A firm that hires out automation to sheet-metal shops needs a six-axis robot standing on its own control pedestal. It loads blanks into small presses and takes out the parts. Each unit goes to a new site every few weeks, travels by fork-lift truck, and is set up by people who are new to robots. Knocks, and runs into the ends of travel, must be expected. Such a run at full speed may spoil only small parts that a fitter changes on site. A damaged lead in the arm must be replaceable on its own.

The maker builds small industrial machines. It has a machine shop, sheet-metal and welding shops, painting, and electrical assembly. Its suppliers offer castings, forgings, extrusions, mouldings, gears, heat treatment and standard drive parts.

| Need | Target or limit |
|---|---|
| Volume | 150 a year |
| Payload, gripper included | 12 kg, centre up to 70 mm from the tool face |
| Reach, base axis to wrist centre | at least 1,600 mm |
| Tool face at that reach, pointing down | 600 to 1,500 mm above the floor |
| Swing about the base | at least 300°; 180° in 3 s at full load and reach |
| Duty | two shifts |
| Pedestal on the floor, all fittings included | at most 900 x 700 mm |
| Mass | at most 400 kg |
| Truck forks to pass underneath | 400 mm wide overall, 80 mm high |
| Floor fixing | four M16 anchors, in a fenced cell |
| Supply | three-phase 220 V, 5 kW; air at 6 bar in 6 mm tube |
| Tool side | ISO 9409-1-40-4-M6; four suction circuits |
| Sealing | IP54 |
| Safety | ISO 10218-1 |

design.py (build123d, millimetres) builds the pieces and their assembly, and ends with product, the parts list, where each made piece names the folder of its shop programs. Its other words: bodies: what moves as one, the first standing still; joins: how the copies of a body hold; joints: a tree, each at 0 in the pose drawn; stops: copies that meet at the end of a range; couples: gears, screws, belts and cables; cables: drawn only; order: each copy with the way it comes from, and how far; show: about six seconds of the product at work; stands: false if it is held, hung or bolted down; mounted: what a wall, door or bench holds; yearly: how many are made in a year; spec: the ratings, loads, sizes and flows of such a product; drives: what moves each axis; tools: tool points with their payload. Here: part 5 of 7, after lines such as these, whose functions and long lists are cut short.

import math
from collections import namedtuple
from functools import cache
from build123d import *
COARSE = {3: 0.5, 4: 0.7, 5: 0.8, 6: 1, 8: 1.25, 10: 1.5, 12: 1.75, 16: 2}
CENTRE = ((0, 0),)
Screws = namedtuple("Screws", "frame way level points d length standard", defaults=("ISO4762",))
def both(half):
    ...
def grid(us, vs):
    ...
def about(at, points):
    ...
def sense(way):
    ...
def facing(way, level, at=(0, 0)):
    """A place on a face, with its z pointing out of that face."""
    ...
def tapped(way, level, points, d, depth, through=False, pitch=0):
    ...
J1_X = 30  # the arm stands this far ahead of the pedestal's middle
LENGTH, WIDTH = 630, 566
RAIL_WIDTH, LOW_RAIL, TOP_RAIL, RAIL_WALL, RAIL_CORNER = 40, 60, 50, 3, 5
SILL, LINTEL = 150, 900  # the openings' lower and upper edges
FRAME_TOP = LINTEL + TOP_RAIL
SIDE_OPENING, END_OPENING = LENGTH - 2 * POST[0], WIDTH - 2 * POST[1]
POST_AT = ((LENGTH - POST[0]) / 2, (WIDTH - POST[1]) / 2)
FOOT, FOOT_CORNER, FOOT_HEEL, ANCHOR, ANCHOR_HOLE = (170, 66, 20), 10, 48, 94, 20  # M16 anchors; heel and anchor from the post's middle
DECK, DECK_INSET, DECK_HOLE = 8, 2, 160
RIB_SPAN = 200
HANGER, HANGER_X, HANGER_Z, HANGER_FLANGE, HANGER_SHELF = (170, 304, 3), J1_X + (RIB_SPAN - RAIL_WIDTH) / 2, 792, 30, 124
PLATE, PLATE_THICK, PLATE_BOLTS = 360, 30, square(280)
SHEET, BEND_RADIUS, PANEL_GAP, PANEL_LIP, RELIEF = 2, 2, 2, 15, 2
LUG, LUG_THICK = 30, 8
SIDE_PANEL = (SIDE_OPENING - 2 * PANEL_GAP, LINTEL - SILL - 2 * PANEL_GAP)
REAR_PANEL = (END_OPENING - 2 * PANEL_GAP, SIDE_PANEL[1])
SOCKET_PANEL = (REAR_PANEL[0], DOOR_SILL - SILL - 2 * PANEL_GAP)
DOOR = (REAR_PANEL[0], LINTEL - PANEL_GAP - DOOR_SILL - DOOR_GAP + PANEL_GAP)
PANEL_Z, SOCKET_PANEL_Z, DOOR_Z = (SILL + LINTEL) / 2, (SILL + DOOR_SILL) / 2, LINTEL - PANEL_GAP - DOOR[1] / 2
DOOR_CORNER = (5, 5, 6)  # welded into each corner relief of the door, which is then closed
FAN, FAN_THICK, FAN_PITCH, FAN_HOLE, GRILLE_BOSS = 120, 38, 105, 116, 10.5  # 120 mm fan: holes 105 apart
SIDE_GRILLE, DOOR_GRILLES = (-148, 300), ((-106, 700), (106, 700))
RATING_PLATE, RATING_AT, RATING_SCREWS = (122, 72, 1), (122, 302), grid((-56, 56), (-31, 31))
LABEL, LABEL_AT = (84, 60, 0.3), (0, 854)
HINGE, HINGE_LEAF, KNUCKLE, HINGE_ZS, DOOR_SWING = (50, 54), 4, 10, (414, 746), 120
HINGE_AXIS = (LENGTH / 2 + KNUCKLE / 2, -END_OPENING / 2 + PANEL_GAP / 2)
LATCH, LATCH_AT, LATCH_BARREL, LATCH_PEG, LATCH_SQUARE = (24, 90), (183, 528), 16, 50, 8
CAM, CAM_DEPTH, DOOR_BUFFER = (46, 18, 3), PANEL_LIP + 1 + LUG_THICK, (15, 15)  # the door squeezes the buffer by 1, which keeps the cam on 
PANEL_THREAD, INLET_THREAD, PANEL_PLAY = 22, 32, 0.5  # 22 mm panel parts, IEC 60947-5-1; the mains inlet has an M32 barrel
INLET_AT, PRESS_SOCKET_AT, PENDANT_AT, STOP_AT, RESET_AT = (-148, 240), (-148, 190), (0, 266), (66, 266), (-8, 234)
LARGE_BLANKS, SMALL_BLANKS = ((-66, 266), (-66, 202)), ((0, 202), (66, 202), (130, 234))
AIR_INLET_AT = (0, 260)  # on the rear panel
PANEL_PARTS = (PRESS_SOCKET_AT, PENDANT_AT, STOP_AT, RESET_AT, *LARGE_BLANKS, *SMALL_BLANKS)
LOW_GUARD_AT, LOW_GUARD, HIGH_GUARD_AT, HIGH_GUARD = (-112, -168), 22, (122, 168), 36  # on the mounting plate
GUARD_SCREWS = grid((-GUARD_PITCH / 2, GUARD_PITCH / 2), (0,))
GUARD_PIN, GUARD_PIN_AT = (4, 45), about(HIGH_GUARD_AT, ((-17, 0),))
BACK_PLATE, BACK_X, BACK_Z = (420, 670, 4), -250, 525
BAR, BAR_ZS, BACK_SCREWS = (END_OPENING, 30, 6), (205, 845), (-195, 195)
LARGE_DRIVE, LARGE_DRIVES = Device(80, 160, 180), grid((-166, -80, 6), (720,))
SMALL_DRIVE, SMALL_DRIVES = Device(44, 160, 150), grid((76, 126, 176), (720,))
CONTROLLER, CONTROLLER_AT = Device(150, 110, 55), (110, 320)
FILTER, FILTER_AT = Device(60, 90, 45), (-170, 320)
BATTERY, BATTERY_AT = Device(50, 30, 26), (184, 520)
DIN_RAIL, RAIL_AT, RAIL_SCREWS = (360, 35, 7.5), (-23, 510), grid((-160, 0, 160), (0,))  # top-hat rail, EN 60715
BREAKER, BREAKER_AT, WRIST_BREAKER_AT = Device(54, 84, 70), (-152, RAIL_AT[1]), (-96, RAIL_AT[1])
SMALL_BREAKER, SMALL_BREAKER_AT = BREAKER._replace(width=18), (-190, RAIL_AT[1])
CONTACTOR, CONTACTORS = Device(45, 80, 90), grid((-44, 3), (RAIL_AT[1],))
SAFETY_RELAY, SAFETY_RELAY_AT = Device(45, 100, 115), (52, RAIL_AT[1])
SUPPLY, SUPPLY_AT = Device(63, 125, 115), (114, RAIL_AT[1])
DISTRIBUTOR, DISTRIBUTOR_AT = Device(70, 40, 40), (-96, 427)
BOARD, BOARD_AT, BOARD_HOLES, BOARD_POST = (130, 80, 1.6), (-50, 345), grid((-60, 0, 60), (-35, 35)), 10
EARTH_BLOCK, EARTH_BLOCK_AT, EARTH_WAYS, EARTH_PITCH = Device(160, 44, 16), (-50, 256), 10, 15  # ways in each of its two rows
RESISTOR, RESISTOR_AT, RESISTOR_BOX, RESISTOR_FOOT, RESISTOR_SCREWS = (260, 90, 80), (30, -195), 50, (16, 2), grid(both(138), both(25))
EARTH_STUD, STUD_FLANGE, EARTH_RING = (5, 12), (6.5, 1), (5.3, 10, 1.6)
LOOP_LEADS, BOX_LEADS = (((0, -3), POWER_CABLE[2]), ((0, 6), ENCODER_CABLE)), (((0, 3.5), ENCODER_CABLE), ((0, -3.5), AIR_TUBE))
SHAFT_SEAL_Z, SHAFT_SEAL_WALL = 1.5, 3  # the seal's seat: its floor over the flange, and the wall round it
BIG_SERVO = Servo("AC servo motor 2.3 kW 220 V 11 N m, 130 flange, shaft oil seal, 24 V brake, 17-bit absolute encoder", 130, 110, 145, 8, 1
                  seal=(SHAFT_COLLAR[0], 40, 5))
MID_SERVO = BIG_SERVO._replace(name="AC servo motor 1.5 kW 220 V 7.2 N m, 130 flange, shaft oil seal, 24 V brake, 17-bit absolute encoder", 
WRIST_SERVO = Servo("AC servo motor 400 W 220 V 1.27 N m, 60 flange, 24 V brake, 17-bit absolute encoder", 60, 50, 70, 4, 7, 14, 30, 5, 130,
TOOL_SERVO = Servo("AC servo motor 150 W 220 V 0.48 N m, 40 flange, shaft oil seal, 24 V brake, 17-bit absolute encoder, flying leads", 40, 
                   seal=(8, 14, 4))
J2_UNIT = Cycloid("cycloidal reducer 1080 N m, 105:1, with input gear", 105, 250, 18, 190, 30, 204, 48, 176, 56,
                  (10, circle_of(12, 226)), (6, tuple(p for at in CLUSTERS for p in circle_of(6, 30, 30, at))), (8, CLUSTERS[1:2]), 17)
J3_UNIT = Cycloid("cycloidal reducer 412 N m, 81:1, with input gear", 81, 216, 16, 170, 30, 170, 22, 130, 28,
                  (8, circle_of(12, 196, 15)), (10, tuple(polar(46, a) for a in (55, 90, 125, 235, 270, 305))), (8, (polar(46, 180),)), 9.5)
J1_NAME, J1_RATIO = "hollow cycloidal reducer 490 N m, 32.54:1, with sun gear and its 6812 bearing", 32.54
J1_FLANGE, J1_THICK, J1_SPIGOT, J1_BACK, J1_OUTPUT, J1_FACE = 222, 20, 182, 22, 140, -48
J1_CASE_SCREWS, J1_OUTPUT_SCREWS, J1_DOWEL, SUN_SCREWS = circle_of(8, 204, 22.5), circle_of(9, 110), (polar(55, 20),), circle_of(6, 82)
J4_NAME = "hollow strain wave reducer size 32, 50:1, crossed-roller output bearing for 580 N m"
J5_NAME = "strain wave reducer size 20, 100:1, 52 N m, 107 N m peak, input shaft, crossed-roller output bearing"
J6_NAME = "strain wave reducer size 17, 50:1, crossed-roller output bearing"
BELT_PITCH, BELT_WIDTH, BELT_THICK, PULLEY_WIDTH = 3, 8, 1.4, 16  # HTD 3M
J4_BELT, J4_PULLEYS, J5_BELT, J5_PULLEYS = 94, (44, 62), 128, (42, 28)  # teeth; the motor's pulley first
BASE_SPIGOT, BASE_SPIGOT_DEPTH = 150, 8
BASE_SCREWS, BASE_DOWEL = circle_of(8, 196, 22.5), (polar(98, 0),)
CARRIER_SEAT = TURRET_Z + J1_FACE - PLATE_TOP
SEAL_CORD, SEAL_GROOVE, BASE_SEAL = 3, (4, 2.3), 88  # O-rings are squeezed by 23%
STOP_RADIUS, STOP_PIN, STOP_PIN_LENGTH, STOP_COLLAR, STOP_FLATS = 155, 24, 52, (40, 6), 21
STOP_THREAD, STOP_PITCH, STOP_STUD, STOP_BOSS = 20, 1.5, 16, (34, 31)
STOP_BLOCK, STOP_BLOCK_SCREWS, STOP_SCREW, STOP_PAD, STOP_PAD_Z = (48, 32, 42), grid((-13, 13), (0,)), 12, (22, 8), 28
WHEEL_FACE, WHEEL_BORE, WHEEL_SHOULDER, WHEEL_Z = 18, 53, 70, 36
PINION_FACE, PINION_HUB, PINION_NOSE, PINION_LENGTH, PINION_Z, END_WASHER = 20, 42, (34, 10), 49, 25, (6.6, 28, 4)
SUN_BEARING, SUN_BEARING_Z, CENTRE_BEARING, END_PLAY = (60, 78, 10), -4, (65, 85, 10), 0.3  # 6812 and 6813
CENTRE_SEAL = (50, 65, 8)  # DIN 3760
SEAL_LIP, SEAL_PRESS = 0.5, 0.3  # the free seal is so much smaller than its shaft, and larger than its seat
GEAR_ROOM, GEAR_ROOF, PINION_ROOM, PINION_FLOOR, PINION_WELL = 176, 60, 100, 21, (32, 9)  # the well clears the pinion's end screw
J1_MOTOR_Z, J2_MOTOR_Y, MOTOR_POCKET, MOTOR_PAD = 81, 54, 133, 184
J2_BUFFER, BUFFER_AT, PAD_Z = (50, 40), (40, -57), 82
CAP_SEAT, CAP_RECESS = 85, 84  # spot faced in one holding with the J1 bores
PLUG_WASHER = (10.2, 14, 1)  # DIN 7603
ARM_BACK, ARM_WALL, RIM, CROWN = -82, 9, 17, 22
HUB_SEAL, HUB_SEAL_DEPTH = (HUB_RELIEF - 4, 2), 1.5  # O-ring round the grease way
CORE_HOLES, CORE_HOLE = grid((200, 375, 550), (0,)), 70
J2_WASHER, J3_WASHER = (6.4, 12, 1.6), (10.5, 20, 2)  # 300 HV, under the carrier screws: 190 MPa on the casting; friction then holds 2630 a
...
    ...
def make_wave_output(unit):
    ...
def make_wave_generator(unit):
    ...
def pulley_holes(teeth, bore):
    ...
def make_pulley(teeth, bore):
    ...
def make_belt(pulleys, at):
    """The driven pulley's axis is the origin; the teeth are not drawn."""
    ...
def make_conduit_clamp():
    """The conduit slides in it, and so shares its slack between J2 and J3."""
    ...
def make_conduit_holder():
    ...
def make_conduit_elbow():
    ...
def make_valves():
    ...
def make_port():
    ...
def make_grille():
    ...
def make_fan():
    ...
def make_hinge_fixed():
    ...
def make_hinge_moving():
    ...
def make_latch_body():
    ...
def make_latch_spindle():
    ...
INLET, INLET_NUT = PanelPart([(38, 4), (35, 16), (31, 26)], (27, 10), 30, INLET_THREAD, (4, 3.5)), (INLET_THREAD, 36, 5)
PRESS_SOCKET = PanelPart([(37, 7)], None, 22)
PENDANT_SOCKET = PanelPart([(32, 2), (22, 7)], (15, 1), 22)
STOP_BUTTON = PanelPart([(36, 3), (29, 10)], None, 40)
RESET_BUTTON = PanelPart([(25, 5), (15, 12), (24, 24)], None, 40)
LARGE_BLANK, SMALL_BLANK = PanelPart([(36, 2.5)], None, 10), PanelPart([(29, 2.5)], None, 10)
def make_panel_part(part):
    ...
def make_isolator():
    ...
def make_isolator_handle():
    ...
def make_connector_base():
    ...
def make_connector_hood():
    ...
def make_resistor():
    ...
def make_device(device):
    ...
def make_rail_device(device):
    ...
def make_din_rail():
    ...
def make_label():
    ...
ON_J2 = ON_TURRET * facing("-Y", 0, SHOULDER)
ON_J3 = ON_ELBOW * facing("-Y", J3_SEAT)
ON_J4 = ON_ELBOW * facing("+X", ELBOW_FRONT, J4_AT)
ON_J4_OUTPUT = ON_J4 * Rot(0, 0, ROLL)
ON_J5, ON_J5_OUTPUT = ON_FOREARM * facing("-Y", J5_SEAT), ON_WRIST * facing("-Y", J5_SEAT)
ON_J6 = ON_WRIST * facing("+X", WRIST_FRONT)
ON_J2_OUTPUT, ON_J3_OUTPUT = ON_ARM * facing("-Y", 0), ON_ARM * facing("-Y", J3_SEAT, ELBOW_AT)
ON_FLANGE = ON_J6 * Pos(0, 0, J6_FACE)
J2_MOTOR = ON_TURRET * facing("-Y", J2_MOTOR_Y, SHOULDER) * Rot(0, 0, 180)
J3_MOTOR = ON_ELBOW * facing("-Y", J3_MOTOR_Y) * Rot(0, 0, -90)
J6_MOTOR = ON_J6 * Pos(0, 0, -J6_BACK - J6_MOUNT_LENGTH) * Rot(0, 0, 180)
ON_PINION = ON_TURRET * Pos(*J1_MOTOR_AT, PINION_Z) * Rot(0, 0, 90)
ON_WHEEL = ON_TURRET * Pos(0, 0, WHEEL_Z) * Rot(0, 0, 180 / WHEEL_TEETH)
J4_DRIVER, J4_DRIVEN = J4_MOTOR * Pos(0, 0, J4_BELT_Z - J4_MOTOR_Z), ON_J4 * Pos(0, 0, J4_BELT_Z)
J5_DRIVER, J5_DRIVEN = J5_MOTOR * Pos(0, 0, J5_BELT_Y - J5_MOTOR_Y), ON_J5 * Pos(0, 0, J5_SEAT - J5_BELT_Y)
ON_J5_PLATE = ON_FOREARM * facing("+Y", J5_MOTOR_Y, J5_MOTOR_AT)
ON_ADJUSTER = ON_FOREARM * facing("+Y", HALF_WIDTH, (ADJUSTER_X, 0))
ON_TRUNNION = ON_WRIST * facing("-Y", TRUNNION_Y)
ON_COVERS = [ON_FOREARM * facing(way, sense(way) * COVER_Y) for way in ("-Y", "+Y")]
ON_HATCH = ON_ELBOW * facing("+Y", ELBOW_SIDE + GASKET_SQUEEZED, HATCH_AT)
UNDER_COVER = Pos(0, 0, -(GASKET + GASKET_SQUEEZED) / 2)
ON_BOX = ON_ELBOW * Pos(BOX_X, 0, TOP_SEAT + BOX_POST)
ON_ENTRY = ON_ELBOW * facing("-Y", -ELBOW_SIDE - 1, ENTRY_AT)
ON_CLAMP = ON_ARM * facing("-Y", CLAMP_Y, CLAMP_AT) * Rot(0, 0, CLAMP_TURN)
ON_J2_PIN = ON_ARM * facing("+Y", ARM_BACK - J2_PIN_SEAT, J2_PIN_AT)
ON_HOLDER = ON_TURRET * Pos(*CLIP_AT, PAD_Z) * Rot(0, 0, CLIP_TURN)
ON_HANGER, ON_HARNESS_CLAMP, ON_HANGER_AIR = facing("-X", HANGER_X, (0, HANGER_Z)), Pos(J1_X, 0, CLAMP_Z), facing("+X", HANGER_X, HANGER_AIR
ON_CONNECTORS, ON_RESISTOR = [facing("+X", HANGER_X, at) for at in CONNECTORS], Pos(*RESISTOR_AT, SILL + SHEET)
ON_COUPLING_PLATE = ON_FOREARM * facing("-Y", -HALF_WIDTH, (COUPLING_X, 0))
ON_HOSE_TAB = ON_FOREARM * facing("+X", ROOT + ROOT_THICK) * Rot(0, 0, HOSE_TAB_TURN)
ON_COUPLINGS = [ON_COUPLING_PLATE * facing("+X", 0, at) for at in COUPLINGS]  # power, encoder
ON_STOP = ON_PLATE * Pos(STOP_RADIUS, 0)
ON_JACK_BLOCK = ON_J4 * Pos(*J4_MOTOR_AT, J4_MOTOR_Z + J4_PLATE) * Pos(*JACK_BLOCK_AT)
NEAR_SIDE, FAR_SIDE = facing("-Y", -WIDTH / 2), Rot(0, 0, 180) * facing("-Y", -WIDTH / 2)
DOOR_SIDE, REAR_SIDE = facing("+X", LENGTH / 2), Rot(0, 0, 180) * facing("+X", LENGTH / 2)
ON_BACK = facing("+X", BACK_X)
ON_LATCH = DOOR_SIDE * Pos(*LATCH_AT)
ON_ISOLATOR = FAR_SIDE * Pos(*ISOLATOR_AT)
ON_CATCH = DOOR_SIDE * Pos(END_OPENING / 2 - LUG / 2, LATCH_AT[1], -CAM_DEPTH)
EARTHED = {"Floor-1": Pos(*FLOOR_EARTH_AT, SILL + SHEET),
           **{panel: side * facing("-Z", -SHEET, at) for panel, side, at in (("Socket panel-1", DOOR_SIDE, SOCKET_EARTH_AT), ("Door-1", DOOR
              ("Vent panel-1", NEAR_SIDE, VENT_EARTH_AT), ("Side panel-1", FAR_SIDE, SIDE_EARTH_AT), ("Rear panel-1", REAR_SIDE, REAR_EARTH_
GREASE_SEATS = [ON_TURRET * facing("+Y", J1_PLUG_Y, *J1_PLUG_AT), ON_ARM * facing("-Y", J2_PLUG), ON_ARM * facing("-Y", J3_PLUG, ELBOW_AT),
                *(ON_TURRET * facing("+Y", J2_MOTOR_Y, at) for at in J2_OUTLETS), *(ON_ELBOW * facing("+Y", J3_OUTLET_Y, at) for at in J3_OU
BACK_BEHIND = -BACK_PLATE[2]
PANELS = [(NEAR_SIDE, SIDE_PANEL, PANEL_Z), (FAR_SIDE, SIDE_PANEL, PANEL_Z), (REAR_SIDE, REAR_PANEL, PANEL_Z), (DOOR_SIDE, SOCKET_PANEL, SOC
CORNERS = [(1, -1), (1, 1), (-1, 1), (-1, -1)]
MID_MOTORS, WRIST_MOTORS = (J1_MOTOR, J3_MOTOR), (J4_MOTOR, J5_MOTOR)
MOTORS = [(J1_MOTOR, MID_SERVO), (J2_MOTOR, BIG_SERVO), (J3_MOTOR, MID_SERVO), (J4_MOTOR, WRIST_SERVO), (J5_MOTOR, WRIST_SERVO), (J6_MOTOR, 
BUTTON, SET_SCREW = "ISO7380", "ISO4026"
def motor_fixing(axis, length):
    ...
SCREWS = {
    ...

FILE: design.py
    "Trunnion screw": Screws(ON_TRUNNION, "+Z", TRUNNION_LENGTH - TRUNNION_SINK, TRUNNION_SCREWS, 4, 35, BUTTON),
    "J6 case screw": Screws(ON_J6, "+Z", J6_THICK, J6_CASE_SCREWS, 4, 16),
    "J6 mount screw": Screws(J6_MOTOR, "-Z", 0, J6_MOUNT_SCREWS, 3, 25),
    "J6 motor screw": motor_fixing(6, 12),
    "J6 generator screw": Screws(ON_J6, "+Z", J6_CAM_FACE, CENTRE, 3, 10),
    "Flange screw": Screws(ON_FLANGE, "+Z", FLANGE_BASE_THICK, J6_OUTPUT_SCREWS, 4, 12),
}


def screws(name):
    s = SCREWS[name]
    return [s.frame * facing(s.way, s.level, at) * make_screw(s.standard, s.d, s.length) for at in s.points]


def motor_bearings(frame, servo):
    return [frame * Pos(0, 0, z) * make_ring(*servo_bearing(servo)) for z in (-servo.flange, servo_levels(servo)[0])]


def motor_seal(frame, servo):
    """Open toward the grease, which it keeps from the motor's bearing and brake."""
    bore, d, width = servo.seal
    return frame * Pos(0, 0, SHAFT_SEAL_Z) * make_lip_seal(bore - SEAL_LIP, d + SEAL_PRESS, width)


def outlet(axis, encoder):
    frame, servo = MOTORS[axis - 1]
    x, z = socket_at(servo, encoder)
    return frame * facing("+X", x, (0, z))


def socket(axis, encoder):
    return ON_COUPLINGS[encoder] * Pos(0, 0, COUPLING_COLLAR[1]) if axis == 6 else outlet(axis, encoder)


def plug_size(axis, encoder):
    return (BIG_SERVO if axis < 4 else WRIST_SERVO).sockets[encoder]


def plugs(encoder, *axes):
    return [socket(axis, encoder) * make_plug(plug_size(axis, encoder)) for axis in axes]


def washers(name, size):
    s = SCREWS[name]
    return [s.frame * facing(s.way, s.level, at) * Pos(0, 0, -size[2]) * make_ring(*size) for at in s.points]


def o_ring(frame, bore, into, cord=SEAL_CORD, depth=SEAL_GROOVE[1]):
    return frame * Pos(0, 0, into * depth / 2) * make_o_ring(bore, cord)


def carrier_dowel(frame, way, face, at):
    return frame * facing(way, face, at) * Rot(0, 0, sense(way) * math.degrees(math.atan2(at[1], at[0]))) * make_diamond_pin()


def along_x(y, z):
    return Pos(-SIDE_OPENING / 2, y, z) * facing("+X", 0)


def along_y(x, z):
    return Pos(x, -END_OPENING / 2, z) * facing("+Y", 0)


if __name__ == "__main__":
    post, foot, lug, bar, guard = make_post(), make_foot(), make_lug(), make_bar(), make_guard()
    low_side, low_end, top_side, top_end = make_low_side_rail(), make_low_end_rail(), make_top_side_rail(), make_top_end_rail()
    low_post, high_post, cover, gasket = make_low_guard_post(), make_high_guard_post(), make_cover(), make_gasket()
    grille, fan, hinge_fixed, hinge_moving, stud, port = make_grille(), make_fan(), make_hinge_fixed(), make_hinge_moving(), make_earth_stud(), make_port()
    large_blank, small_blank, cord_grip = make_panel_part(LARGE_BLANK), make_panel_part(SMALL_BLANK), make_cord_grip()
    end_x, low_z, top_z = (LENGTH - RAIL_WIDTH) / 2, SILL - LOW_RAIL / 2, LINTEL + TOP_RAIL / 2
    door_corner, connector_base, connector_hood = make_door_corner(), make_connector_base(), make_connector_hood()
    assembly = Compound(children=[
        *[Pos(x * POST_AT[0], y * POST_AT[1]) * Rot(0, 0, 90 - 90 * x) * foot for x, y in CORNERS],  # Foot
        Pos(POST_AT[0], -POST_AT[1], FOOT[2]) * make_hinge_post(),  # Hinge post-1
        *[Pos(x * POST_AT[0], y * POST_AT[1], FOOT[2]) * post for x, y in CORNERS[1:]],  # Post
        *[along_x(y, low_z) * low_side for y in both(POST_AT[1])],  # Low side rail
        *[along_y(x, low_z) * low_end for x in both(end_x)],  # Low end rail
        *[along_x(y, top_z) * top_side for y in both(POST_AT[1])],  # Top side rail
        *[along_y(x, top_z) * top_end for x in (*both(end_x), J1_X - RIB_SPAN / 2, J1_X + RIB_SPAN / 2)],  # Top end rail
        Pos(0, 0, FRAME_TOP) * make_deck(),  # Deck-1
        ON_HANGER * make_connector_plate(),  # Connector plate-1
        ON_HARNESS_CLAMP * cord_grip,  # Harness clamp-1
        ON_CONNECTORS[0] * connector_base,  # Power connector base-1
        ON_CONNECTORS[1] * connector_base,  # Signal connector base-1
        ON_CONNECTORS[0] * connector_hood,  # Power connector hood-1
        ON_CONNECTORS[1] * connector_hood,  # Signal connector hood-1
        Pos(0, 0, SILL) * make_floor(),  # Floor-1
        *[ON_RESISTOR * facing("-Z", -SHEET, at) * make_clinch_nut(4) for at in RESISTOR_SCREWS],  # Floor nut
        ON_RESISTOR * make_resistor(),  # Braking resistor-1
        *[side * Pos(u, z + v, -SHEET - LUG_THICK) * lug for side, size, z in PANELS for u, v in panel_screws(size)],  # Lug
        ON_CATCH * lug,  # Lug-17
        ON_CATCH * Pos(0, 0, LUG_THICK) * make_bumper(*DOOR_BUFFER, 5),  # Door buffer-1
        *[ON_BACK * Pos(0, z, BACK_BEHIND - BAR[2]) * bar for z in BAR_ZS],  # Back bar
        *[side * Pos(0, PANEL_Z) * panel_seal(SIDE_PANEL) for side in (NEAR_SIDE, FAR_SIDE)],  # Side seal
        REAR_SIDE * Pos(0, PANEL_Z) * panel_seal(REAR_PANEL),  # Rear seal-1
        DOOR_SIDE * Pos(0, SOCKET_PANEL_Z) * panel_seal(SOCKET_PANEL, True),  # Door seal-1
        NEAR_SIDE * Pos(0, PANEL_Z) * make_vent_panel(),  # Vent panel-1
        FAR_SIDE * Pos(0, PANEL_Z) * make_side_panel(),  # Side panel-1
        REAR_SIDE * Pos(0, PANEL_Z) * make_rear_panel(),  # Rear panel-1
        DOOR_SIDE * Pos(0, SOCKET_PANEL_Z) * make_socket_panel(),  # Socket panel-1
        DOOR_SIDE * Pos(0, DOOR_Z) * make_door(),  # Door-1
        *[DOOR_SIDE * Pos(u, DOOR_Z + v, -DOOR_CORNER[2]) * door_corner for u, v in grid(*(both((side - DOOR_CORNER[0]) / 2) for side in DOOR))],  # Door corner
        *[DOOR_SIDE * facing("-Z", -SHEET, at) * make_clinch_nut(4) for at in HINGE_NUTS],  # Hinge nut
        *[NEAR_SIDE * facing("-Z", -SHEET, at) * make_clinch_nut(3) for at in RATING_NUTS],  # Rating plate nut
        NEAR_SIDE * Pos(*RATING_AT) * make_rating_plate(),  # Rating plate-1
        NEAR_SIDE * Pos(*LABEL_AT) * make_label(),  # Label-1
        NEAR_SIDE * Pos(*SIDE_GRILLE) * grille,  # Grille-1
        DOOR_SIDE * Pos(*DOOR_GRILLES[0]) * grille,  # Grille-2
        DOOR_SIDE * Pos(*DOOR_GRILLES[1]) * grille,  # Grille-3
        *[DOOR_SIDE * Pos(*at, -SHEET - FAN_THICK) * fan for at in DOOR_GRILLES],  # Fan
        *[Pos(*HINGE_AXIS, z) * hinge_fixed for z in HINGE_ZS],  # Hinge fixed leaf
        *[Pos(*HINGE_AXIS, z) * hinge_moving for z in HINGE_ZS],  # Hinge moving leaf
        ON_LATCH * make_latch_body(),  # Latch body-1
        ON_LATCH * make_latch_spindle(),  # Latch spindle-1
        ON_LATCH * Pos(0, 0, -SHEET - 4) * make_nut(LATCH_BARREL, 20, 4),  # Latch nut-1
        ON_LATCH * Pos(0, 0, -CAM_DEPTH - CAM[2]) * make_cam(),  # Latch cam-1
        ON_LATCH * Pos(0, 0, -CAM_DEPTH - CAM[2] - 0.8) * make_ring(4.3, 12, 0.8),  # Cam washer-1
        DOOR_SIDE * Pos(*INLET_AT) * make_panel_part(INLET),  # Mains inlet-1
        DOOR_SIDE * facing("-Z", -SHEET, INLET_AT) * make_nut(*INLET_NUT),  # Inlet nut-1
        DOOR_SIDE * Pos(*PRESS_SOCKET_AT) * make_panel_part(PRESS_SOCKET),  # Press socket-1
        DOOR_SIDE * Pos(*PENDANT_AT) * make_panel_part(PENDANT_SOCKET),  # Pendant socket-1

        DOOR_SIDE * Pos(*STOP_AT) * make_panel_part(STOP_BUTTON),  # Stop button-1
        DOOR_SIDE * Pos(*RESET_AT) * make_panel_part(RESET_BUTTON),  # Reset button-1
        ON_ISOLATOR * Pos(0, 0, -SHEET) * make_isolator(),  # Main switch-1
        ON_ISOLATOR * make_isolator_handle(),  # Main switch handle-1
        *[DOOR_SIDE * Pos(*at) * large_blank for at in LARGE_BLANKS],  # Large blank
        *[DOOR_SIDE * Pos(*at) * small_blank for at in SMALL_BLANKS],  # Small blank
        *[DOOR_SIDE * Pos(*at, -SHEET - 4) * make_nut(PANEL_THREAD, 26, 4) for at in PANEL_PARTS],  # Panel nut
        ON_BACK * Pos(0, BACK_Z, BACK_BEHIND) * make_back_plate(),  # Back plate-1
        *[ON_BACK * Pos(*at) * make_device(LARGE_DRIVE) for at in LARGE_DRIVES],  # Large servo drive
        *[ON_BACK * Pos(*at) * make_device(SMALL_DRIVE) for at in SMALL_DRIVES],  # Small servo drive
        ON_BACK * Pos(*CONTROLLER_AT) * make_device(CONTROLLER),  # Controller-1
        ON_BACK * Pos(*FILTER_AT) * make_device(FILTER),  # Mains filter-1
        ON_BACK * Pos(*BATTERY_AT) * make_device(BATTERY),  # Encoder battery-1
        ON_BACK * Pos(*RAIL_AT) * make_din_rail(),  # Mounting rail-1
        ON_BACK * Pos(*BREAKER_AT) * make_rail_device(BREAKER),  # Circuit breaker-1
        ON_BACK * Pos(*WRIST_BREAKER_AT) * make_rail_device(BREAKER),  # Wrist breaker-1
        ON_BACK * Pos(*SMALL_BREAKER_AT) * make_rail_device(SMALL_BREAKER),  # Control breaker-1
        *[ON_BACK * Pos(*at) * make_rail_device(CONTACTOR) for at in CONTACTORS],  # Contactor
        ON_BACK * Pos(*SAFETY_RELAY_AT) * make_rail_device(SAFETY_RELAY),  # Safety relay-1
        ON_BACK * Pos(*SUPPLY_AT) * make_rail_device(SUPPLY),  # Power supply-1
        *[ON_BACK * Pos(*at) * make_spacer(3, BOARD_POST, 5) for at in about(BOARD_AT, BOARD_HOLES)],  # Board spacer
        ON_BACK * Pos(*BOARD_AT, BOARD_POST) * make_board(),  # Brake board-1
        ON_BACK * Pos(*EARTH_BLOCK_AT) * make_device(EARTH_BLOCK),  # Earth block-1
        ON_BACK * Pos(*DISTRIBUTOR_AT) * make_device(DISTRIBUTOR),  # Distribution block-1
        *[frame * stud for frame in EARTHED.values()],  # Earth stud
        *[frame * Pos(0, 0, STUD_FLANGE[1]) * make_ring(*EARTH_RING) for frame in EARTHED.values()],  # Earth terminal
        *[frame * Pos(0, 0, STUD_FLANGE[1] + EARTH_RING[2]) * make_nut(5, 8, 4.7) for frame in EARTHED.values()],  # Earth nut
        ON_PLATE * make_plate(),  # Mounting plate-1
        *[ON_PLATE * Pos(*at, -PLATE_THICK - DECK - 3) * make_ring(17, 30, 3) for at in PLATE_BOLTS],  # Plate washer
        *[ON_PLATE * Pos(*at, -PLATE_THICK - DECK - 3 - 14.8) * make_nut(16, 24, 14.8) for at in PLATE_BOLTS],  # Plate nut
        *[ON_PLATE * Pos(*at) * low_post for at in about(LOW_GUARD_AT, GUARD_SCREWS)],  # Low guard post
        *[ON_PLATE * Pos(*at) * high_post for at in about(HIGH_GUARD_AT, GUARD_SCREWS)],  # High guard post
        ON_PLATE * Pos(*GUARD_PIN_AT[0], HIGH_GUARD - GUARD_PIN[1]) * make_dowel(*GUARD_PIN),  # Guard pin-1
        ON_PLATE * Pos(*LOW_GUARD_AT, LOW_GUARD) * guard,  # Guard rail-1
        ON_PLATE * Pos(*HIGH_GUARD_AT, HIGH_GUARD) * guard,  # Guard rail-2
        ON_STOP * make_stop_block(),  # Stop block-1
        *[ON_STOP * facing(way, sense(way) * STOP_BLOCK[1] / 2, (0, STOP_PAD_Z)) * make_bumper(*STOP_PAD, 6) for way in ("-Y", "+Y")],  # J1 stop pad
        ON_PLATE * make_base(),  # Base-1
        o_ring(ON_PLATE * Pos(0, 0, CARRIER_SEAT), BASE_SEAL, -1),  # Base O-ring-1
        *[frame * make_ring(*PLUG_WASHER) for frame in GREASE_SEATS],  # Sealing washer
        ON_PLATE * Pos(*BASE_DOWEL[0], -12) * make_dowel(10, 20),  # Base dowel-1
        carrier_dowel(ON_J1, "-Z", J1_FACE, *J1_DOWEL),  # Carrier dowel-1
        ON_PLATE * Pos(0, 0, -BASE_SPIGOT_DEPTH) * make_sleeve(),  # Cable sleeve-1
        ON_TURRET * make_j1_case(),  # J1 reducer case-1
        ON_J1 * make_j1_carrier(),  # J1 reducer carrier-1
        ON_WHEEL * Pos(0, 0, -WHEEL_Z) * make_sun(),  # J1 reducer sun gear-1
        ON_J1 * Pos(0, 0, SUN_BEARING_Z) * make_race(SUN_BEARING, False),  # Sun bearing inner ring-1
        ON_J1 * Pos(0, 0, SUN_BEARING_Z) * make_race(SUN_BEARING, True),  # Sun bearing outer ring-1
        *[ON_TURRET * Pos(0, 0, z) * make_ring(*J1_BEARING) for z in J1_BEARING_ZS],  # J1 reducer main bearing
        ON_TURRET * Pos(0, 0, J1_SEAL_Z) * make_lip_seal(J1_OUTPUT, J1_BEARING[1], 7),  # J1 reducer oil seal-1
        o_ring(ON_TURRET, J1_SPIGOT + 2, -1),  # J1 O-ring-1
        ON_WHEEL * make_wheel(),  # Centre gear-1
        ON_TURRET * Pos(0, 0, GEAR_ROOF) * make_race(CENTRE_BEARING, False),  # Centre bearing inner ring-1
        ON_TURRET * Pos(0, 0, GEAR_ROOF) * make_race(CENTRE_BEARING, True),  # Centre bearing outer ring-1
        ON_TURRET * facing("-Z", BEARING_TOP + 2 + CENTRE_SEAL[2]) * make_lip_seal(CENTRE_SEAL[0] - SEAL_LIP, CENTRE_SEAL[1] + SEAL_PRESS, CENTRE_SEAL[2]),  # Sleeve seal-1
        ON_TURRET * make_turret(),  # Turret-1
        ON_PINION * make_pinion(),  # Pinion-1
        ON_PINION * Pos(0, 0, -END_WASHER[2]) * make_ring(*END_WASHER),  # Pinion washer-1
        ON_TURRET * facing("-Z", 0, (-STOP_RADIUS, 0)) * make_stop_pin(),  # Stop pin-1
        ON_TURRET * Pos(0, 0, CAP_SEAT) * cord_grip,  # Sleeve cap-1
        ON_TURRET * Pos(*BUFFER_AT, PAD_Z) * make_bumper(*J2_BUFFER, BUFFER_STUD),  # J2 stop pad-1
        ON_HOLDER * make_conduit_holder(),  # Conduit holder-1
        *[frame * make_servo_housing(MID_SERVO) for frame in MID_MOTORS],  # 1500 W motor housing
        *[frame * make_servo_stator(MID_SERVO) for frame in MID_MOTORS],  # 1500 W motor stator
        *[frame * make_servo_rotor(MID_SERVO) for frame in MID_MOTORS],  # 1500 W motor rotor
        *[frame * make_servo_brake(MID_SERVO) for frame in MID_MOTORS],  # 1500 W motor brake
        *[frame * make_servo_encoder(MID_SERVO) for frame in MID_MOTORS],  # 1500 W motor encoder
        *[ring for frame in MID_MOTORS for ring in motor_bearings(frame, MID_SERVO)],  # 1500 W motor bearing
        *[motor_seal(frame, MID_SERVO) for frame in MID_MOTORS],  # 1500 W motor oil seal
        J2_MOTOR * make_servo_housing(BIG_SERVO),  # 2300 W motor housing-1
        J2_MOTOR * make_servo_stator(BIG_SERVO),  # 2300 W motor stator-1
        J2_MOTOR * make_servo_rotor(BIG_SERVO),  # 2300 W motor rotor-1
        J2_MOTOR * make_servo_brake(BIG_SERVO),  # 2300 W motor brake-1
        J2_MOTOR * make_servo_encoder(BIG_SERVO),  # 2300 W motor encoder-1
        *motor_bearings(J2_MOTOR, BIG_SERVO),  # 2300 W motor bearing
        motor_seal(J2_MOTOR, BIG_SERVO),  # 2300 W motor oil seal-1
        *[o_ring(frame, BIG_SERVO.pilot + 2, -1) for frame, _ in MOTORS[:3]],  # Motor O-ring
        *plugs(False, 1, 2, 3),  # Large motor plug
        *plugs(True, 1, 2, 3),  # Large encoder plug
        ON_J2 * make_cycloid_case(J2_UNIT),  # J2 reducer case-1
        ON_J2_OUTPUT * make_cycloid_carrier(J2_UNIT),  # J2 reducer carrier-1
        J2_MOTOR * Pos(0, 0, J2_MOTOR_Y) * make_input_gear(J2_UNIT, BIG_SERVO.reach - J2_MOTOR_Y),  # J2 reducer input gear-1
        *[ON_J2 * Pos(0, 0, z) * make_ring(*cycloid_bearing(J2_UNIT)) for z in cycloid_levels(J2_UNIT)[:2]],  # J2 reducer main bearing
        ON_J2 * facing("-Z", J2_UNIT.front) * make_lip_seal(J2_UNIT.output, J2_UNIT.output + 16, 7),  # J2 reducer oil seal-1
        o_ring(ON_J2, J2_UNIT.spigot + 2, 1),  # J2 O-ring-1
        carrier_dowel(ON_J2_OUTPUT, "+Z", J2_UNIT.face, *J2_UNIT.dowel[1]),  # Carrier dowel-2
        ON_ARM * make_upper_arm(),  # Upper arm-1
        *[ON_ARM * facing("+Y", ARM_BACK, at) * make_cap(CORE_HOLE, ARM_WALL, 1.6) for at in CORE_HOLES],  # Core cap
        *[o_ring(ON_ARM * facing("+Y", *seat), HUB_SEAL[0], -1, HUB_SEAL[1], HUB_SEAL_DEPTH) for seat in ((SHOULDER_SEAT,), (ELBOW_SEAT, ELBOW_AT))],  # Hub O-ring
        ON_CLAMP * make_conduit_clamp(),  # Conduit clamp-1
        *washers("J2 carrier screw", J2_WASHER),  # J2 carrier washer
        *washers("J3 carrier screw", J3_WASHER),  # J3 carrier washer
        ON_J2_PIN * make_j2_pin(),  # J2 stop pin-1
        ON_J2_PIN * Pos(0, 0, J2_PIN[1] - J2_PIN_SLEEVE[2] - 1) * make_ring(*J2_PIN_SLEEVE),  # J2 stop sleeve-1
        *[ON_ARM * on_seat(seat) * make_bumper(*J3_BUFFER, BUFFER_STUD) for seat in J3_BUFFER_SEATS],  # J3 stop pad
        ON_J3 * make_cycloid_case(J3_UNIT),  # J3 reducer case-1
        ON_J3_OUTPUT * make_cycloid_carrier(J3_UNIT),  # J3 reducer carrier-1
        J3_MOTOR * Pos(0, 0, J3_MOTOR_Y - J3_SEAT) * make_input_gear(J3_UNIT, MID_SERVO.reach - J3_MOTOR_Y + J3_SEAT),  # J3 reducer input gear-1
        *[ON_J3 * Pos(0, 0, z) * make_ring(*cycloid_bearing(J3_UNIT)) for z in cycloid_levels(J3_UNIT)[:2]],  # J3 reducer main bearing
        ON_J3 * facing("-Z", J3_UNIT.front) * make_lip_seal(J3_UNIT.output, J3_UNIT.output + 16, 7),  # J3 reducer oil seal-1
        o_ring(ON_J3, J3_UNIT.spigot + 2, 1),  # J3 O-ring-1
        carrier_dowel(ON_J3_OUTPUT, "+Z", J3_UNIT.face, *J3_UNIT.dowel[1]),  # Carrier dowel-3
        ON_ELBOW * make_elbow(),  # Elbow housing-1
        *[ON_ELBOW * facing("-X", ELBOW_REAR + 0.6, at) * make_cap(KEY_HOLE, ELBOW_WALL + 1.4, 0.4) for at in KEY_HOLES[0].points],  # Key hole cap
        ON_HATCH * UNDER_COVER * make_hatch_gasket(),  # Hatch gasket-1
        ON_HATCH * make_hatch(),  # Elbow hatch-1
        ON_ENTRY * make_conduit_elbow(),  # Conduit elbow-1
        ON_ELBOW * facing("+Y", BELLY_SIDE - 2, LOOP_GLAND) * make_gland(LOOP_THREAD, LOOP_LEADS),  # Loop gland-1
        ON_BOX * Pos(*BOX_GLAND, -BOX_POST) * make_gland(BOX_THREAD, BOX_LEADS),  # Box gland-1
        *[ON_BOX * Pos(*at, -BOX_POST) * make_spacer(6, BOX_POST, 10) for at in BOX_SCREWS],  # Box spacer
        ON_BOX * make_box(),  # Valve box-1
        ON_BOX * facing("+Y", -BOX_RIB[2] / 2, (BOX_RIB_X, -BOX_RIB[0] / 2)) * Rot(0, 0, 90) * make_box_rib(),  # Box rib-1
        ON_BOX * Pos(0, 0, BOX[2]) * make_lid(),  # Valve box lid-1
        *[ON_BOX * Pos(0, 0, BOX[2]) * facing(way, sense(way) * (SHEET - LID[1] / 2), at) * make_clinch_nut(4) for way in ("+Y", "-Y") for at in LID_NUTS],  # Lid nut
        ON_BOX * Pos(*VALVE_AT, BOX_SHEET) * make_valves(),  # Vacuum unit-1
        *[ON_BOX * facing("+X", BOX[0] / 2, at) * port for at in BOX_PORTS],  # Air port
        REAR_SIDE * Pos(*AIR_INLET_AT) * port,  # Air port-5
        ON_HANGER_AIR * port,  # Air port-6
        *[ON_BOX * facing("-X", BOX[0] / 2 - BOX_SHEET, at) * make_nut(PORT_THREAD, 15, 4) for at in BOX_PORTS],  # Port nut
        REAR_SIDE * facing("-Z", -SHEET, AIR_INLET_AT) * make_nut(PORT_THREAD, 15, 4),  # Port nut-5
        ON_HANGER_AIR * facing("-Z", -HANGER[2]) * make_nut(PORT_THREAD, 15, 4),  # Port nut-6
        ON_COUPLINGS[0] * facing("-Z", -COUPLING_PLATE[2]) * make_nut(PORT_THREAD, 15, 4),  # Port nut-7
        ON_COUPLINGS[1] * facing("-Z", -COUPLING_PLATE[2]) * make_nut(PORT_THREAD, 15, 4),  # Port nut-8
        ON_J4 * make_j4_ring(),  # J4 ring-1
        ON_J4 * make_wave_housing(J4_WAVE),  # J4 reducer housing-1
        ON_J4_OUTPUT * make_wave_output(J4_WAVE),  # J4 reducer flexspline-1
        ON_J4 * make_wave_generator(J4_WAVE),  # J4 reducer wave generator-1
        ON_J4 * Pos(0, 0, J4_WAVE.bearing[1]) * make_ring(*J4_WAVE.bearing[0]),  # J4 reducer output bearing-1
        *[ON_J4 * facing("-Z", -J4_PILOT_DEPTH, at) * Rot(0, 0, 30) * make_spacer(6, J4_POST, 10) for at in J4_POSTS],  # J4 spacer
        ON_J4 * Pos(*J4_MOTOR_AT, J4_MOTOR_Z) * make_j4_plate(),  # J4 motor plate-1
        ON_JACK_BLOCK * make_jack_block(),  # Jack block-1
        *[frame * make_servo_housing(WRIST_SERVO) for frame in WRIST_MOTORS],  # 400 W motor housing
        *[frame * make_servo_stator(WRIST_SERVO) for frame in WRIST_MOTORS],  # 400 W motor stator
        *[frame * make_servo_rotor(WRIST_SERVO) for frame in WRIST_MOTORS],  # 400 W motor rotor
        *[frame * make_servo_brake(WRIST_SERVO) for frame in WRIST_MOTORS],  # 400 W motor brake
        *[frame * make_servo_encoder(WRIST_SERVO) for frame in WRIST_MOTORS],  # 400 W motor encoder
        *[ring for frame in WRIST_MOTORS for ring in motor_bearings(frame, WRIST_SERVO)],  # 400 W motor bearing
        *plugs(False, 4, 5, 6),  # Small motor plug
        *plugs(True, 4, 5, 6),  # Small encoder plug
        J4_DRIVER * make_pulley(J4_PULLEYS[0], WRIST_SERVO.shaft),  # Pulley 44-1
        J4_DRIVEN * make_pulley(J4_PULLEYS[1], J4_SHAFT),  # Pulley 62-1
        J5_DRIVEN * make_pulley(J5_PULLEYS[1], WRIST_SERVO.shaft),  # Pulley 28-1
        J5_DRIVER * make_pulley(J5_PULLEYS[0], WRIST_SERVO.shaft),  # Pulley 42-1
        J4_DRIVEN * make_belt(J4_PULLEYS, J4_MOTOR_AT),  # J4 belt-1
        J5_DRIVEN * make_belt(J5_PULLEYS, J5_MOTOR_AT),  # J5 belt-1
        ON_J4_OUTPUT * Pos(0, 0, J4_FACE) * make_tube(),  # Cable tube-1
        ON_J4_OUTPUT * Pos(0, 0, ADAPTER_Z) * make_adapter(),  # Forearm adapter-1
        ON_J4_OUTPUT * Pos(*NECK_DOWEL[0], ADAPTER_Z + ADAPTER_THICK - 8) * make_dowel(6, 12),  # Small dowel-1
        ON_FOREARM * make_forearm(),  # Forearm-1
        *[frame * UNDER_COVER * gasket for frame in ON_COVERS],  # Cover gasket
        *[frame * cover for frame in ON_COVERS],  # Forearm cover
        ON_J5_PLATE * make_j5_plate(),  # J5 motor plate-1
        ON_ADJUSTER * make_adjuster(),  # Belt adjuster-1
        ON_J5_PLATE * facing("+X", J5_PLATE_SIZE[0] + J5_PLATE, (0, JACK_Y - J5_MOTOR_Y)) * make_nut(4, 7, 2.2),  # Jack nut-1
        ON_JACK_BLOCK * facing("+X", JACK_BLOCK[0] / 2, (0, JACK_RISE)) * make_nut(4, 7, 2.2),  # Jack nut-2
        ON_FOREARM * make_lead_clamp(),  # Lead clamp-1
        ON_FOREARM * facing("+X", LEAD_CLAMP_SCREWS[0][0]) * make_lead_grommet(),  # Lead grommet-1
        ON_HOSE_TAB * make_hose_tab(),  # Hose tab-1
        ON_COUPLING_PLATE * make_coupling_plate(),  # Coupling plate-1
        ON_COUPLINGS[0] * make_coupling(plug_size(6, False)),  # Power coupling-1
        ON_COUPLINGS[1] * make_coupling(plug_size(6, True)),  # Encoder coupling-1
        ON_J5 * make_wave_housing(J5_WAVE),  # J5 reducer housing-1
        ON_J5_OUTPUT * make_wave_output(J5_WAVE),  # J5 reducer flexspline-1
        ON_J5 * make_wave_generator(J5_WAVE),  # J5 reducer wave generator-1
        ON_J5 * Pos(0, 0, J5_WAVE.bearing[1]) * make_ring(*J5_WAVE.bearing[0]),  # J5 reducer output bearing-1
        ON_WRIST * make_wrist(),  # Wrist body-1
        *[ON_WRIST * facing(way, level, J5_BUFFER_AT) * make_bumper(*J5_BUFFER, J5_BUFFER_STUD) for way, level in J5_BUFFER_SEATS],  # J5 stop pad
        ON_TRUNNION * make_trunnion(),  # Trunnion ring-1
        ON_TRUNNION * Pos(0, 0, TRUNNION_STEP) * make_race(SIDE_BEARING, False),  # Wrist bearing inner ring-1
        ON_TRUNNION * Pos(0, 0, TRUNNION_STEP) * make_race(SIDE_BEARING, True),  # Wrist bearing outer ring-1
        ON_TRUNNION * Pos(0, 0, CIRCLIP_GROOVE[0]) * make_circlip(),  # Circlip-1
        ON_TRUNNION * make_trunnion_grip(),  # Trunnion grommet-1
        J6_MOTOR * make_j6_mount(),  # J6 motor mount-1
        J6_MOTOR * make_servo_housing(TOOL_SERVO),  # 150 W motor housing-1
        J6_MOTOR * make_servo_stator(TOOL_SERVO),  # 150 W motor stator-1

        J6_MOTOR * make_servo_rotor(TOOL_SERVO),  # 150 W motor rotor-1
        J6_MOTOR * make_servo_brake(TOOL_SERVO),  # 150 W motor brake-1
        J6_MOTOR * make_servo_encoder(TOOL_SERVO),  # 150 W motor encoder-1
        *motor_bearings(J6_MOTOR, TOOL_SERVO),  # 150 W motor bearing
        motor_seal(J6_MOTOR, TOOL_SERVO),  # 150 W motor oil seal-1
        ON_J6 * make_wave_housing(J6_WAVE),  # J6 reducer housing-1
        ON_J6 * make_wave_output(J6_WAVE),  # J6 reducer flexspline-1
        ON_J6 * Rot(0, 0, 180) * make_wave_generator(J6_WAVE),  # J6 reducer wave generator-1
        ON_J6 * Pos(0, 0, J6_WAVE.bearing[1]) * make_ring(*J6_WAVE.bearing[0]),  # J6 reducer output bearing-1
        o_ring(ON_J6, J6_SEAL[0], 1, J6_SEAL[1], 1.15),  # J6 O-ring-1
        ON_FLANGE * make_flange(),  # Tool flange-1
        ON_FLANGE * Pos(0, 0, FLANGE_LENGTH) * make_rod(),  # Tool rod-1
        *screws("Vent panel screw"),  # Vent panel screw
        *screws("Side panel screw"),  # Side panel screw
        *screws("Rear panel screw"),  # Rear panel screw
        *screws("Socket panel screw"),  # Socket panel screw
        *screws("Rating plate screw"),  # Rating plate screw
        *screws("Grille screw"),  # Grille screw
        *screws("Fan screw"),  # Fan screw
        *screws("Post hinge screw"),  # Post hinge screw
        *screws("Door hinge screw"),  # Door hinge screw
        *screws("Cam screw"),  # Cam screw
        *screws("Back plate screw"),  # Back plate screw
        *screws("Device screw"),  # Device screw
        *screws("Rail screw"),  # Rail screw
        *screws("Board screw"),  # Board screw
        *screws("Resistor screw"),  # Resistor screw
        *screws("Main switch screw"),  # Main switch screw
        *screws("Connector screw"),  # Connector screw
        *screws("Hood screw"),  # Hood screw
        *screws("Harness clamp screw"),  # Harness clamp screw
        *screws("Plate bolt"),  # Plate bolt
        *screws("Low guard screw"),  # Low guard screw
        *screws("High guard screw"),  # High guard screw
        *screws("Stop block screw"),  # Stop block screw
        *screws("Base screw"),  # Base screw
        *screws("J1 carrier screw"),  # J1 carrier screw
        *screws("J1 case screw"),  # J1 case screw
        *screws("Wheel screw"),  # Wheel screw
        *screws("Pinion screw"),  # Pinion screw
        *screws("J1 drain plug"),  # J1 drain plug
        *screws("Cap screw"),  # Cap screw
        *screws("J1 grease plug"),  # J1 grease plug
        *screws("J1 vent plug"),  # J1 vent plug
        *screws("Holder screw"),  # Holder screw
        *screws("J1 motor screw"),  # J1 motor screw
        *screws("J2 motor screw"),  # J2 motor screw
        *screws("J2 gear screw"),  # J2 gear screw
        *screws("J3 gear screw"),  # J3 gear screw
        *screws("J2 case screw"),  # J2 case screw
        *screws("Rim screw"),  # Rim screw
        *screws("J2 carrier screw"),  # J2 carrier screw
        *screws("J2 grease plug"),  # J2 grease plug
        *screws("J2 outlet plug"),  # J2 outlet plug
        *screws("Clamp screw"),  # Clamp screw
        *screws("J3 carrier screw"),  # J3 carrier screw
        *screws("J3 grease plug"),  # J3 grease plug
        *screws("J3 outlet plug"),  # J3 outlet plug
        *screws("J3 case screw"),  # J3 case screw
        *screws("J3 motor screw"),  # J3 motor screw
        *screws("J4 ring screw"),  # J4 ring screw
        *screws("J4 case screw"),  # J4 case screw
        *screws("J4 plate screw"),  # J4 plate screw
        *screws("Jack block screw"),  # Jack block screw
        *screws("J4 jack screw"),  # J4 jack screw
        *screws("J4 motor screw"),  # J4 motor screw
        *screws("J4 driver set screw"),  # J4 driver set screw
        *screws("J4 driven set screw"),  # J4 driven set screw
        *screws("Adapter screw"),  # Adapter screw
        *screws("Hatch screw"),  # Hatch screw
        *screws("Box screw"),  # Box screw
        *screws("Valve screw"),  # Valve screw
        *screws("Near lid screw"),  # Near lid screw
        *screws("Far lid screw"),  # Far lid screw
        *screws("Neck screw"),  # Neck screw
        *screws("Hose tab screw"),  # Hose tab screw
        *screws("J5 case screw"),  # J5 case screw
        *screws("J5 motor screw"),  # J5 motor screw
        *screws("J5 plate screw"),  # J5 plate screw
        *screws("Adjuster screw"),  # Adjuster screw
        *screws("Jack screw"),  # Jack screw
        *screws("Forearm plug"),  # Forearm plug
        *screws("Lead clamp screw"),  # Lead clamp screw
        *screws("Coupling plate screw"),  # Coupling plate screw
        *screws("J5 driver set screw"),  # J5 driver set screw
        *screws("J5 driven set screw"),  # J5 driven set screw
        *screws("Near cover screw"),  # Near cover screw
        *screws("Far cover screw"),  # Far cover screw
        *screws("J5 output screw"),  # J5 output screw
        *screws("Trunnion screw"),  # Trunnion screw
        *screws("J6 case screw"),  # J6 case screw
        *screws("J6 mount screw"),  # J6 mount screw
        *screws("J6 motor screw"),  # J6 motor screw
        *screws("J6 generator screw"),  # J6 generator screw
        *screws("Flange screw"),  # Flange screw
    ])


# ---------------------------------------------------------------- pieces

PAINT, BLACK, PALE = "#c9441f paint", "black plastic", "#d9d6cc plastic"
STEEL, SHEET_STEEL, GEAR_STEEL, ALLOY, CAST_ALLOY = "mild steel S235", "steel DC01", "case-hardening steel 16MnCr5", "aluminium 6061-T6", "aluminium A356"


def made(material, finish, *names, holes=()):
    tapping = {"threads": threads(holes)} if holes else {}
    return {name: {"folder": name.lower().replace(" ", "_"), "material": material, "finish": finish, **tapping} for name in names}


def bought(name, material, finish, grams, thread=(), **more):
    return {"bought": name, "material": material, "finish": finish, "grams": grams, **({"threads": list(thread)} if thread else {}), **more}


def nut(d, pitch, height):
    return threads(tapped("+Z", height, CENTRE, d, height, True, pitch))


def servo_pieces(name, servo):
    grams = lambda share: round(1000 * share * servo.kg)
    return {f"{name} housing": bought(servo.name, ALLOY, "black paint", grams(0.25)),
            f"{name} stator": bought(servo.name, "copper", "copper", grams(0.33)),
            f"{name} rotor": bought(servo.name, "steel C45", "steel", grams(0.22), threads(shaft_holes(servo))),
            f"{name} brake": bought(servo.name, STEEL, "black paint", grams(0.13), threads(socket_holes(servo, False))),
            f"{name} encoder": bought(servo.name, ALLOY, "black paint", grams(0.05), threads(socket_holes(servo, True))),
            f"{name} bearing": bought(servo.name, "bearing steel 100Cr6", "steel", grams(0.01)),
            **({f"{name} oil seal": bought(servo.name, "rubber NBR", "black rubber", grams(0.001))} if servo.seal else {})}


def cycloid_pieces(name, unit):
    grams = lambda share: round(1000 * share * unit.kg)
    return {f"{name} case": bought(unit.name, "ductile iron", PAINT, grams(0.38)),
            f"{name} carrier": bought(unit.name, "alloy steel 42CrMo4", "steel", grams(0.52), threads(output_holes(unit))),
            f"{name} input gear": bought(unit.name, GEAR_STEEL, "steel", 300),
            f"{name} main bearing": bought(unit.name, "bearing steel 100Cr6", "steel", grams(0.04)),
            f"{name} oil seal": bought(unit.name, "rubber NBR", "black rubber", grams(0.005))}


def wave_pieces(name, title, unit, grams, finish="steel"):
    return {f"{name} housing": bought(title, "ductile iron", finish, round(0.48 * grams), threads(unit.housing_holes)),
            f"{name} flexspline": bought(title, "alloy steel 42CrMo4", "steel", round(0.27 * grams), threads(unit.output_holes)),
            f"{name} wave generator": bought(title, "steel C45", "steel", round(0.18 * grams)),
            f"{name} output bearing": bought(title, "bearing steel 100Cr6", "steel", round(0.07 * grams))}


def bearing_pieces(name, title, grams):
    return {f"{name} {ring} ring": bought(title, "bearing steel 100Cr6", "steel", grams // 2) for ring in ("inner", "outer")}


def plug_piece(title, socket, grams):
    return bought(title, "zinc", "nickel", grams, male(socket - 4, 0.75, 0, -3.5))


def pulley_piece(teeth, bore, grams):
    return bought(f"timing pulley HTD 3M, {teeth} teeth, bore {bore}", ALLOY, "aluminium", grams, threads(pulley_holes(teeth, bore)))


def spacer_piece(d, length, stud, finish, grams):
    return bought(f"hexagon spacer M{d} x {length}, male-female", STEEL, finish, grams, threads(spacer_holes(d, length)) + male(d, COARSE[d], 0, -stud))


def panel_piece(title, material, finish, grams):
    return bought(title, material, finish, grams, male(PANEL_THREAD, 1, 0, -10))


PAINTED_SCREWS = ("J2 case screw", "J3 case screw", "Neck screw", "J6 case screw", "Flange screw", "Near cover screw", "Far cover screw", "Stop block screw")
BRIGHT_SCREWS = ("Vent panel screw", "Side panel screw", "Rear panel screw", "Socket panel screw", "Rating plate screw", "Near lid screw", "Far lid screw")
HINGE_NAME, LATCH_NAME = "cabinet hinge 50 x 54, opens 120 degrees", "flush quarter-turn cabinet latch"
PIECES = {
    **made(STEEL, PAINT, "Foot", "Post", "Low side rail", "Low end rail", "Top side rail", "Top end rail", "Deck", "Door corner", "Box rib", "Hose tab", "Guard rail", "Low guard post", "High guard post"),
    **made(STEEL, PAINT, "Hinge post", holes=HINGE_POST_HOLES),
    **made(STEEL, PAINT, "Lug", holes=LUG_HOLES),
    **made(STEEL, PAINT, "Back bar", holes=BAR_HOLES),
    **made(SHEET_STEEL, PAINT, "Connector plate", holes=HANGER_HOLES),
    **made(STEEL, PAINT, "Mounting plate", holes=PLATE_HOLES),
    **made(STEEL, PAINT, "Stop block", holes=STOP_BLOCK_HOLES),
    "Stop pin": {"folder": "stop_pin", "material": "structural steel S355", "finish": "blackened steel", "threads": male(STOP_THREAD, STOP_PITCH, STOP_RELIEF[1], -STOP_STUD)},
    **made("structural steel S355", "blackened steel", "J2 stop pin", holes=J2_PIN_HOLES),
    **made("steel C45", "blackened steel", "Latch cam"),
    **made(SHEET_STEEL, PAINT, "Floor", "Side panel", "Rear panel", "Socket panel", "Valve box", "Vent panel", "Door", "Valve box lid"),
    **made(STEEL, "zinc steel", "Back plate", holes=BACK_PLATE_HOLES),
    **made("aluminium 5052-H32", "black paint", "Rating plate"),
    **made(STEEL, "zinc steel", "Belt adjuster", "Coupling plate"),
    **made(STEEL, "zinc steel", "J4 motor plate", holes=J4_PLATE_HOLES),
    **made(STEEL, "zinc steel", "J5 motor plate", holes=J5_PLATE_HOLES),
    **made("FR4", "green", "Brake board"),
    **made("cast iron", PAINT, "Base", holes=BASE_HOLES),
    **made("ductile iron", PAINT, "Turret", holes=TURRET_HOLES),
    **made(CAST_ALLOY, PAINT, "Upper arm", holes=ARM_HOLES + BUFFER_HOLES),
    **made(CAST_ALLOY, PAINT, "Elbow housing", holes=ELBOW_HOLES),
    **made(CAST_ALLOY, PAINT, "Forearm", holes=FOREARM_HOLES),
    **made(CAST_ALLOY, PAINT, "Wrist body", holes=WRIST_HOLES),
    **made(CAST_ALLOY, PAINT, "Forearm cover", "Elbow hatch"),
    **made("rubber NBR", "black rubber", "Cover gasket", "Hatch gasket"),
    **made(GEAR_STEEL, "steel", "Centre gear", "Pinion"),
    **made("steel C45", "steel", "Cable sleeve", "Trunnion ring"),
    **made("acetal (POM)", "white plastic", "Cable tube"),
    **made(ALLOY, PAINT, "J4 ring", holes=J4_RING_HOLES),
    **made("steel C45", "blackened steel", "Forearm adapter", holes=ADAPTER_HOLES),
    **made(ALLOY, "aluminium", "J6 motor mount", holes=J6_MOUNT_HOLES),
    **made("steel C45", PAINT, "Tool flange", holes=FLANGE_HOLES),
    "Tool rod": {"folder": "tool_rod", "material": "stainless steel 304", "finish": "stainless steel", "threads": male(ROD_THREAD, ROD_PITCH, ROD_RELIEF[1], -ROD_STUD)},
    **made(STEEL, "zinc steel", "Jack block", holes=JACK_BLOCK_HOLES),
    **made(ALLOY, "aluminium", "Lead clamp", holes=LEAD_CLAMP_HOLES),

    **servo_pieces("2300 W motor", BIG_SERVO), **servo_pieces("1500 W motor", MID_SERVO), **servo_pieces("400 W motor", WRIST_SERVO), **servo_pieces("150 W motor", TOOL_SERVO),
    "J1 reducer case": bought(J1_NAME, "ductile iron", "steel", 4600),
    "J1 reducer carrier": bought(J1_NAME, "alloy steel 42CrMo4", "steel", 8100, threads(J1_CARRIER_HOLES)),
    "J1 reducer sun gear": bought(J1_NAME, GEAR_STEEL, "steel", 530, threads(SUN_HOLES)),
    "J1 reducer main bearing": bought(J1_NAME, "bearing steel 100Cr6", "steel", 600),
    "J1 reducer oil seal": bought(J1_NAME, "rubber NBR", "black rubber", 60),
    **bearing_pieces("Sun bearing", J1_NAME, 110),
    "Carrier dowel": bought("diamond locating pin 8 x 18, hardened and ground, shank m6", "tool steel O1", "steel", 6),
    "Pinion washer": bought("shaft end washer 6.6 x 28 x 4, hardened", "steel C45", "blackened steel", 18),
    **cycloid_pieces("J2 reducer", J2_UNIT), **cycloid_pieces("J3 reducer", J3_UNIT),
    **wave_pieces("J4 reducer", J4_NAME, J4_WAVE, 3100), **wave_pieces("J5 reducer", J5_NAME, J5_WAVE, 800), **wave_pieces("J6 reducer", J6_NAME, J6_WAVE, 620, PAINT),
    **bearing_pieces("Centre bearing", "ball bearing 6813, 65 x 85 x 10", 130), **bearing_pieces("Wrist bearing", "ball bearing 6814-2RS, 70 x 90 x 10", 140),
    "Sleeve seal": bought("shaft seal DIN 3760 50 x 65 x 8", "rubber NBR", "black rubber", 18),
    "Circlip": bought("circlip DIN 471 70 x 2.5", "spring steel", "blackened steel", 22, flexible=True),
    "J1 O-ring": {"bought": f"ORING {J1_SPIGOT + 2}x{SEAL_CORD}"},
    "J2 O-ring": {"bought": f"ORING {J2_UNIT.spigot + 2}x{SEAL_CORD}"},
    "J3 O-ring": {"bought": f"ORING {J3_UNIT.spigot + 2}x{SEAL_CORD}"},
    "J6 O-ring": {"bought": f"ORING {J6_SEAL[0]}x{J6_SEAL[1]}"},
    "Base O-ring": {"bought": f"ORING {BASE_SEAL}x{SEAL_CORD}"},
    "Hub O-ring": {"bought": "ORING {}x{}".format(*HUB_SEAL)},
    "Sealing washer": bought("sealing washer DIN 7603 10 x 14 x 1", "copper", "copper", 0.7),
    "Motor O-ring": {"bought": f"ORING {BIG_SERVO.pilot + 2}x{SEAL_CORD}"},
    "Pulley 42": pulley_piece(J5_PULLEYS[0], WRIST_SERVO.shaft, 44),
    "Pulley 28": pulley_piece(J5_PULLEYS[1], WRIST_SERVO.shaft, 18),
    "Pulley 44": pulley_piece(J4_PULLEYS[0], WRIST_SERVO.shaft, 48),
    "Pulley 62": pulley_piece(J4_PULLEYS[1], J4_SHAFT, 48),
    "J4 belt": bought(f"timing belt HTD {J4_BELT * BELT_PITCH}-3M-{BELT_WIDTH}", "rubber CR", "black rubber", 6),
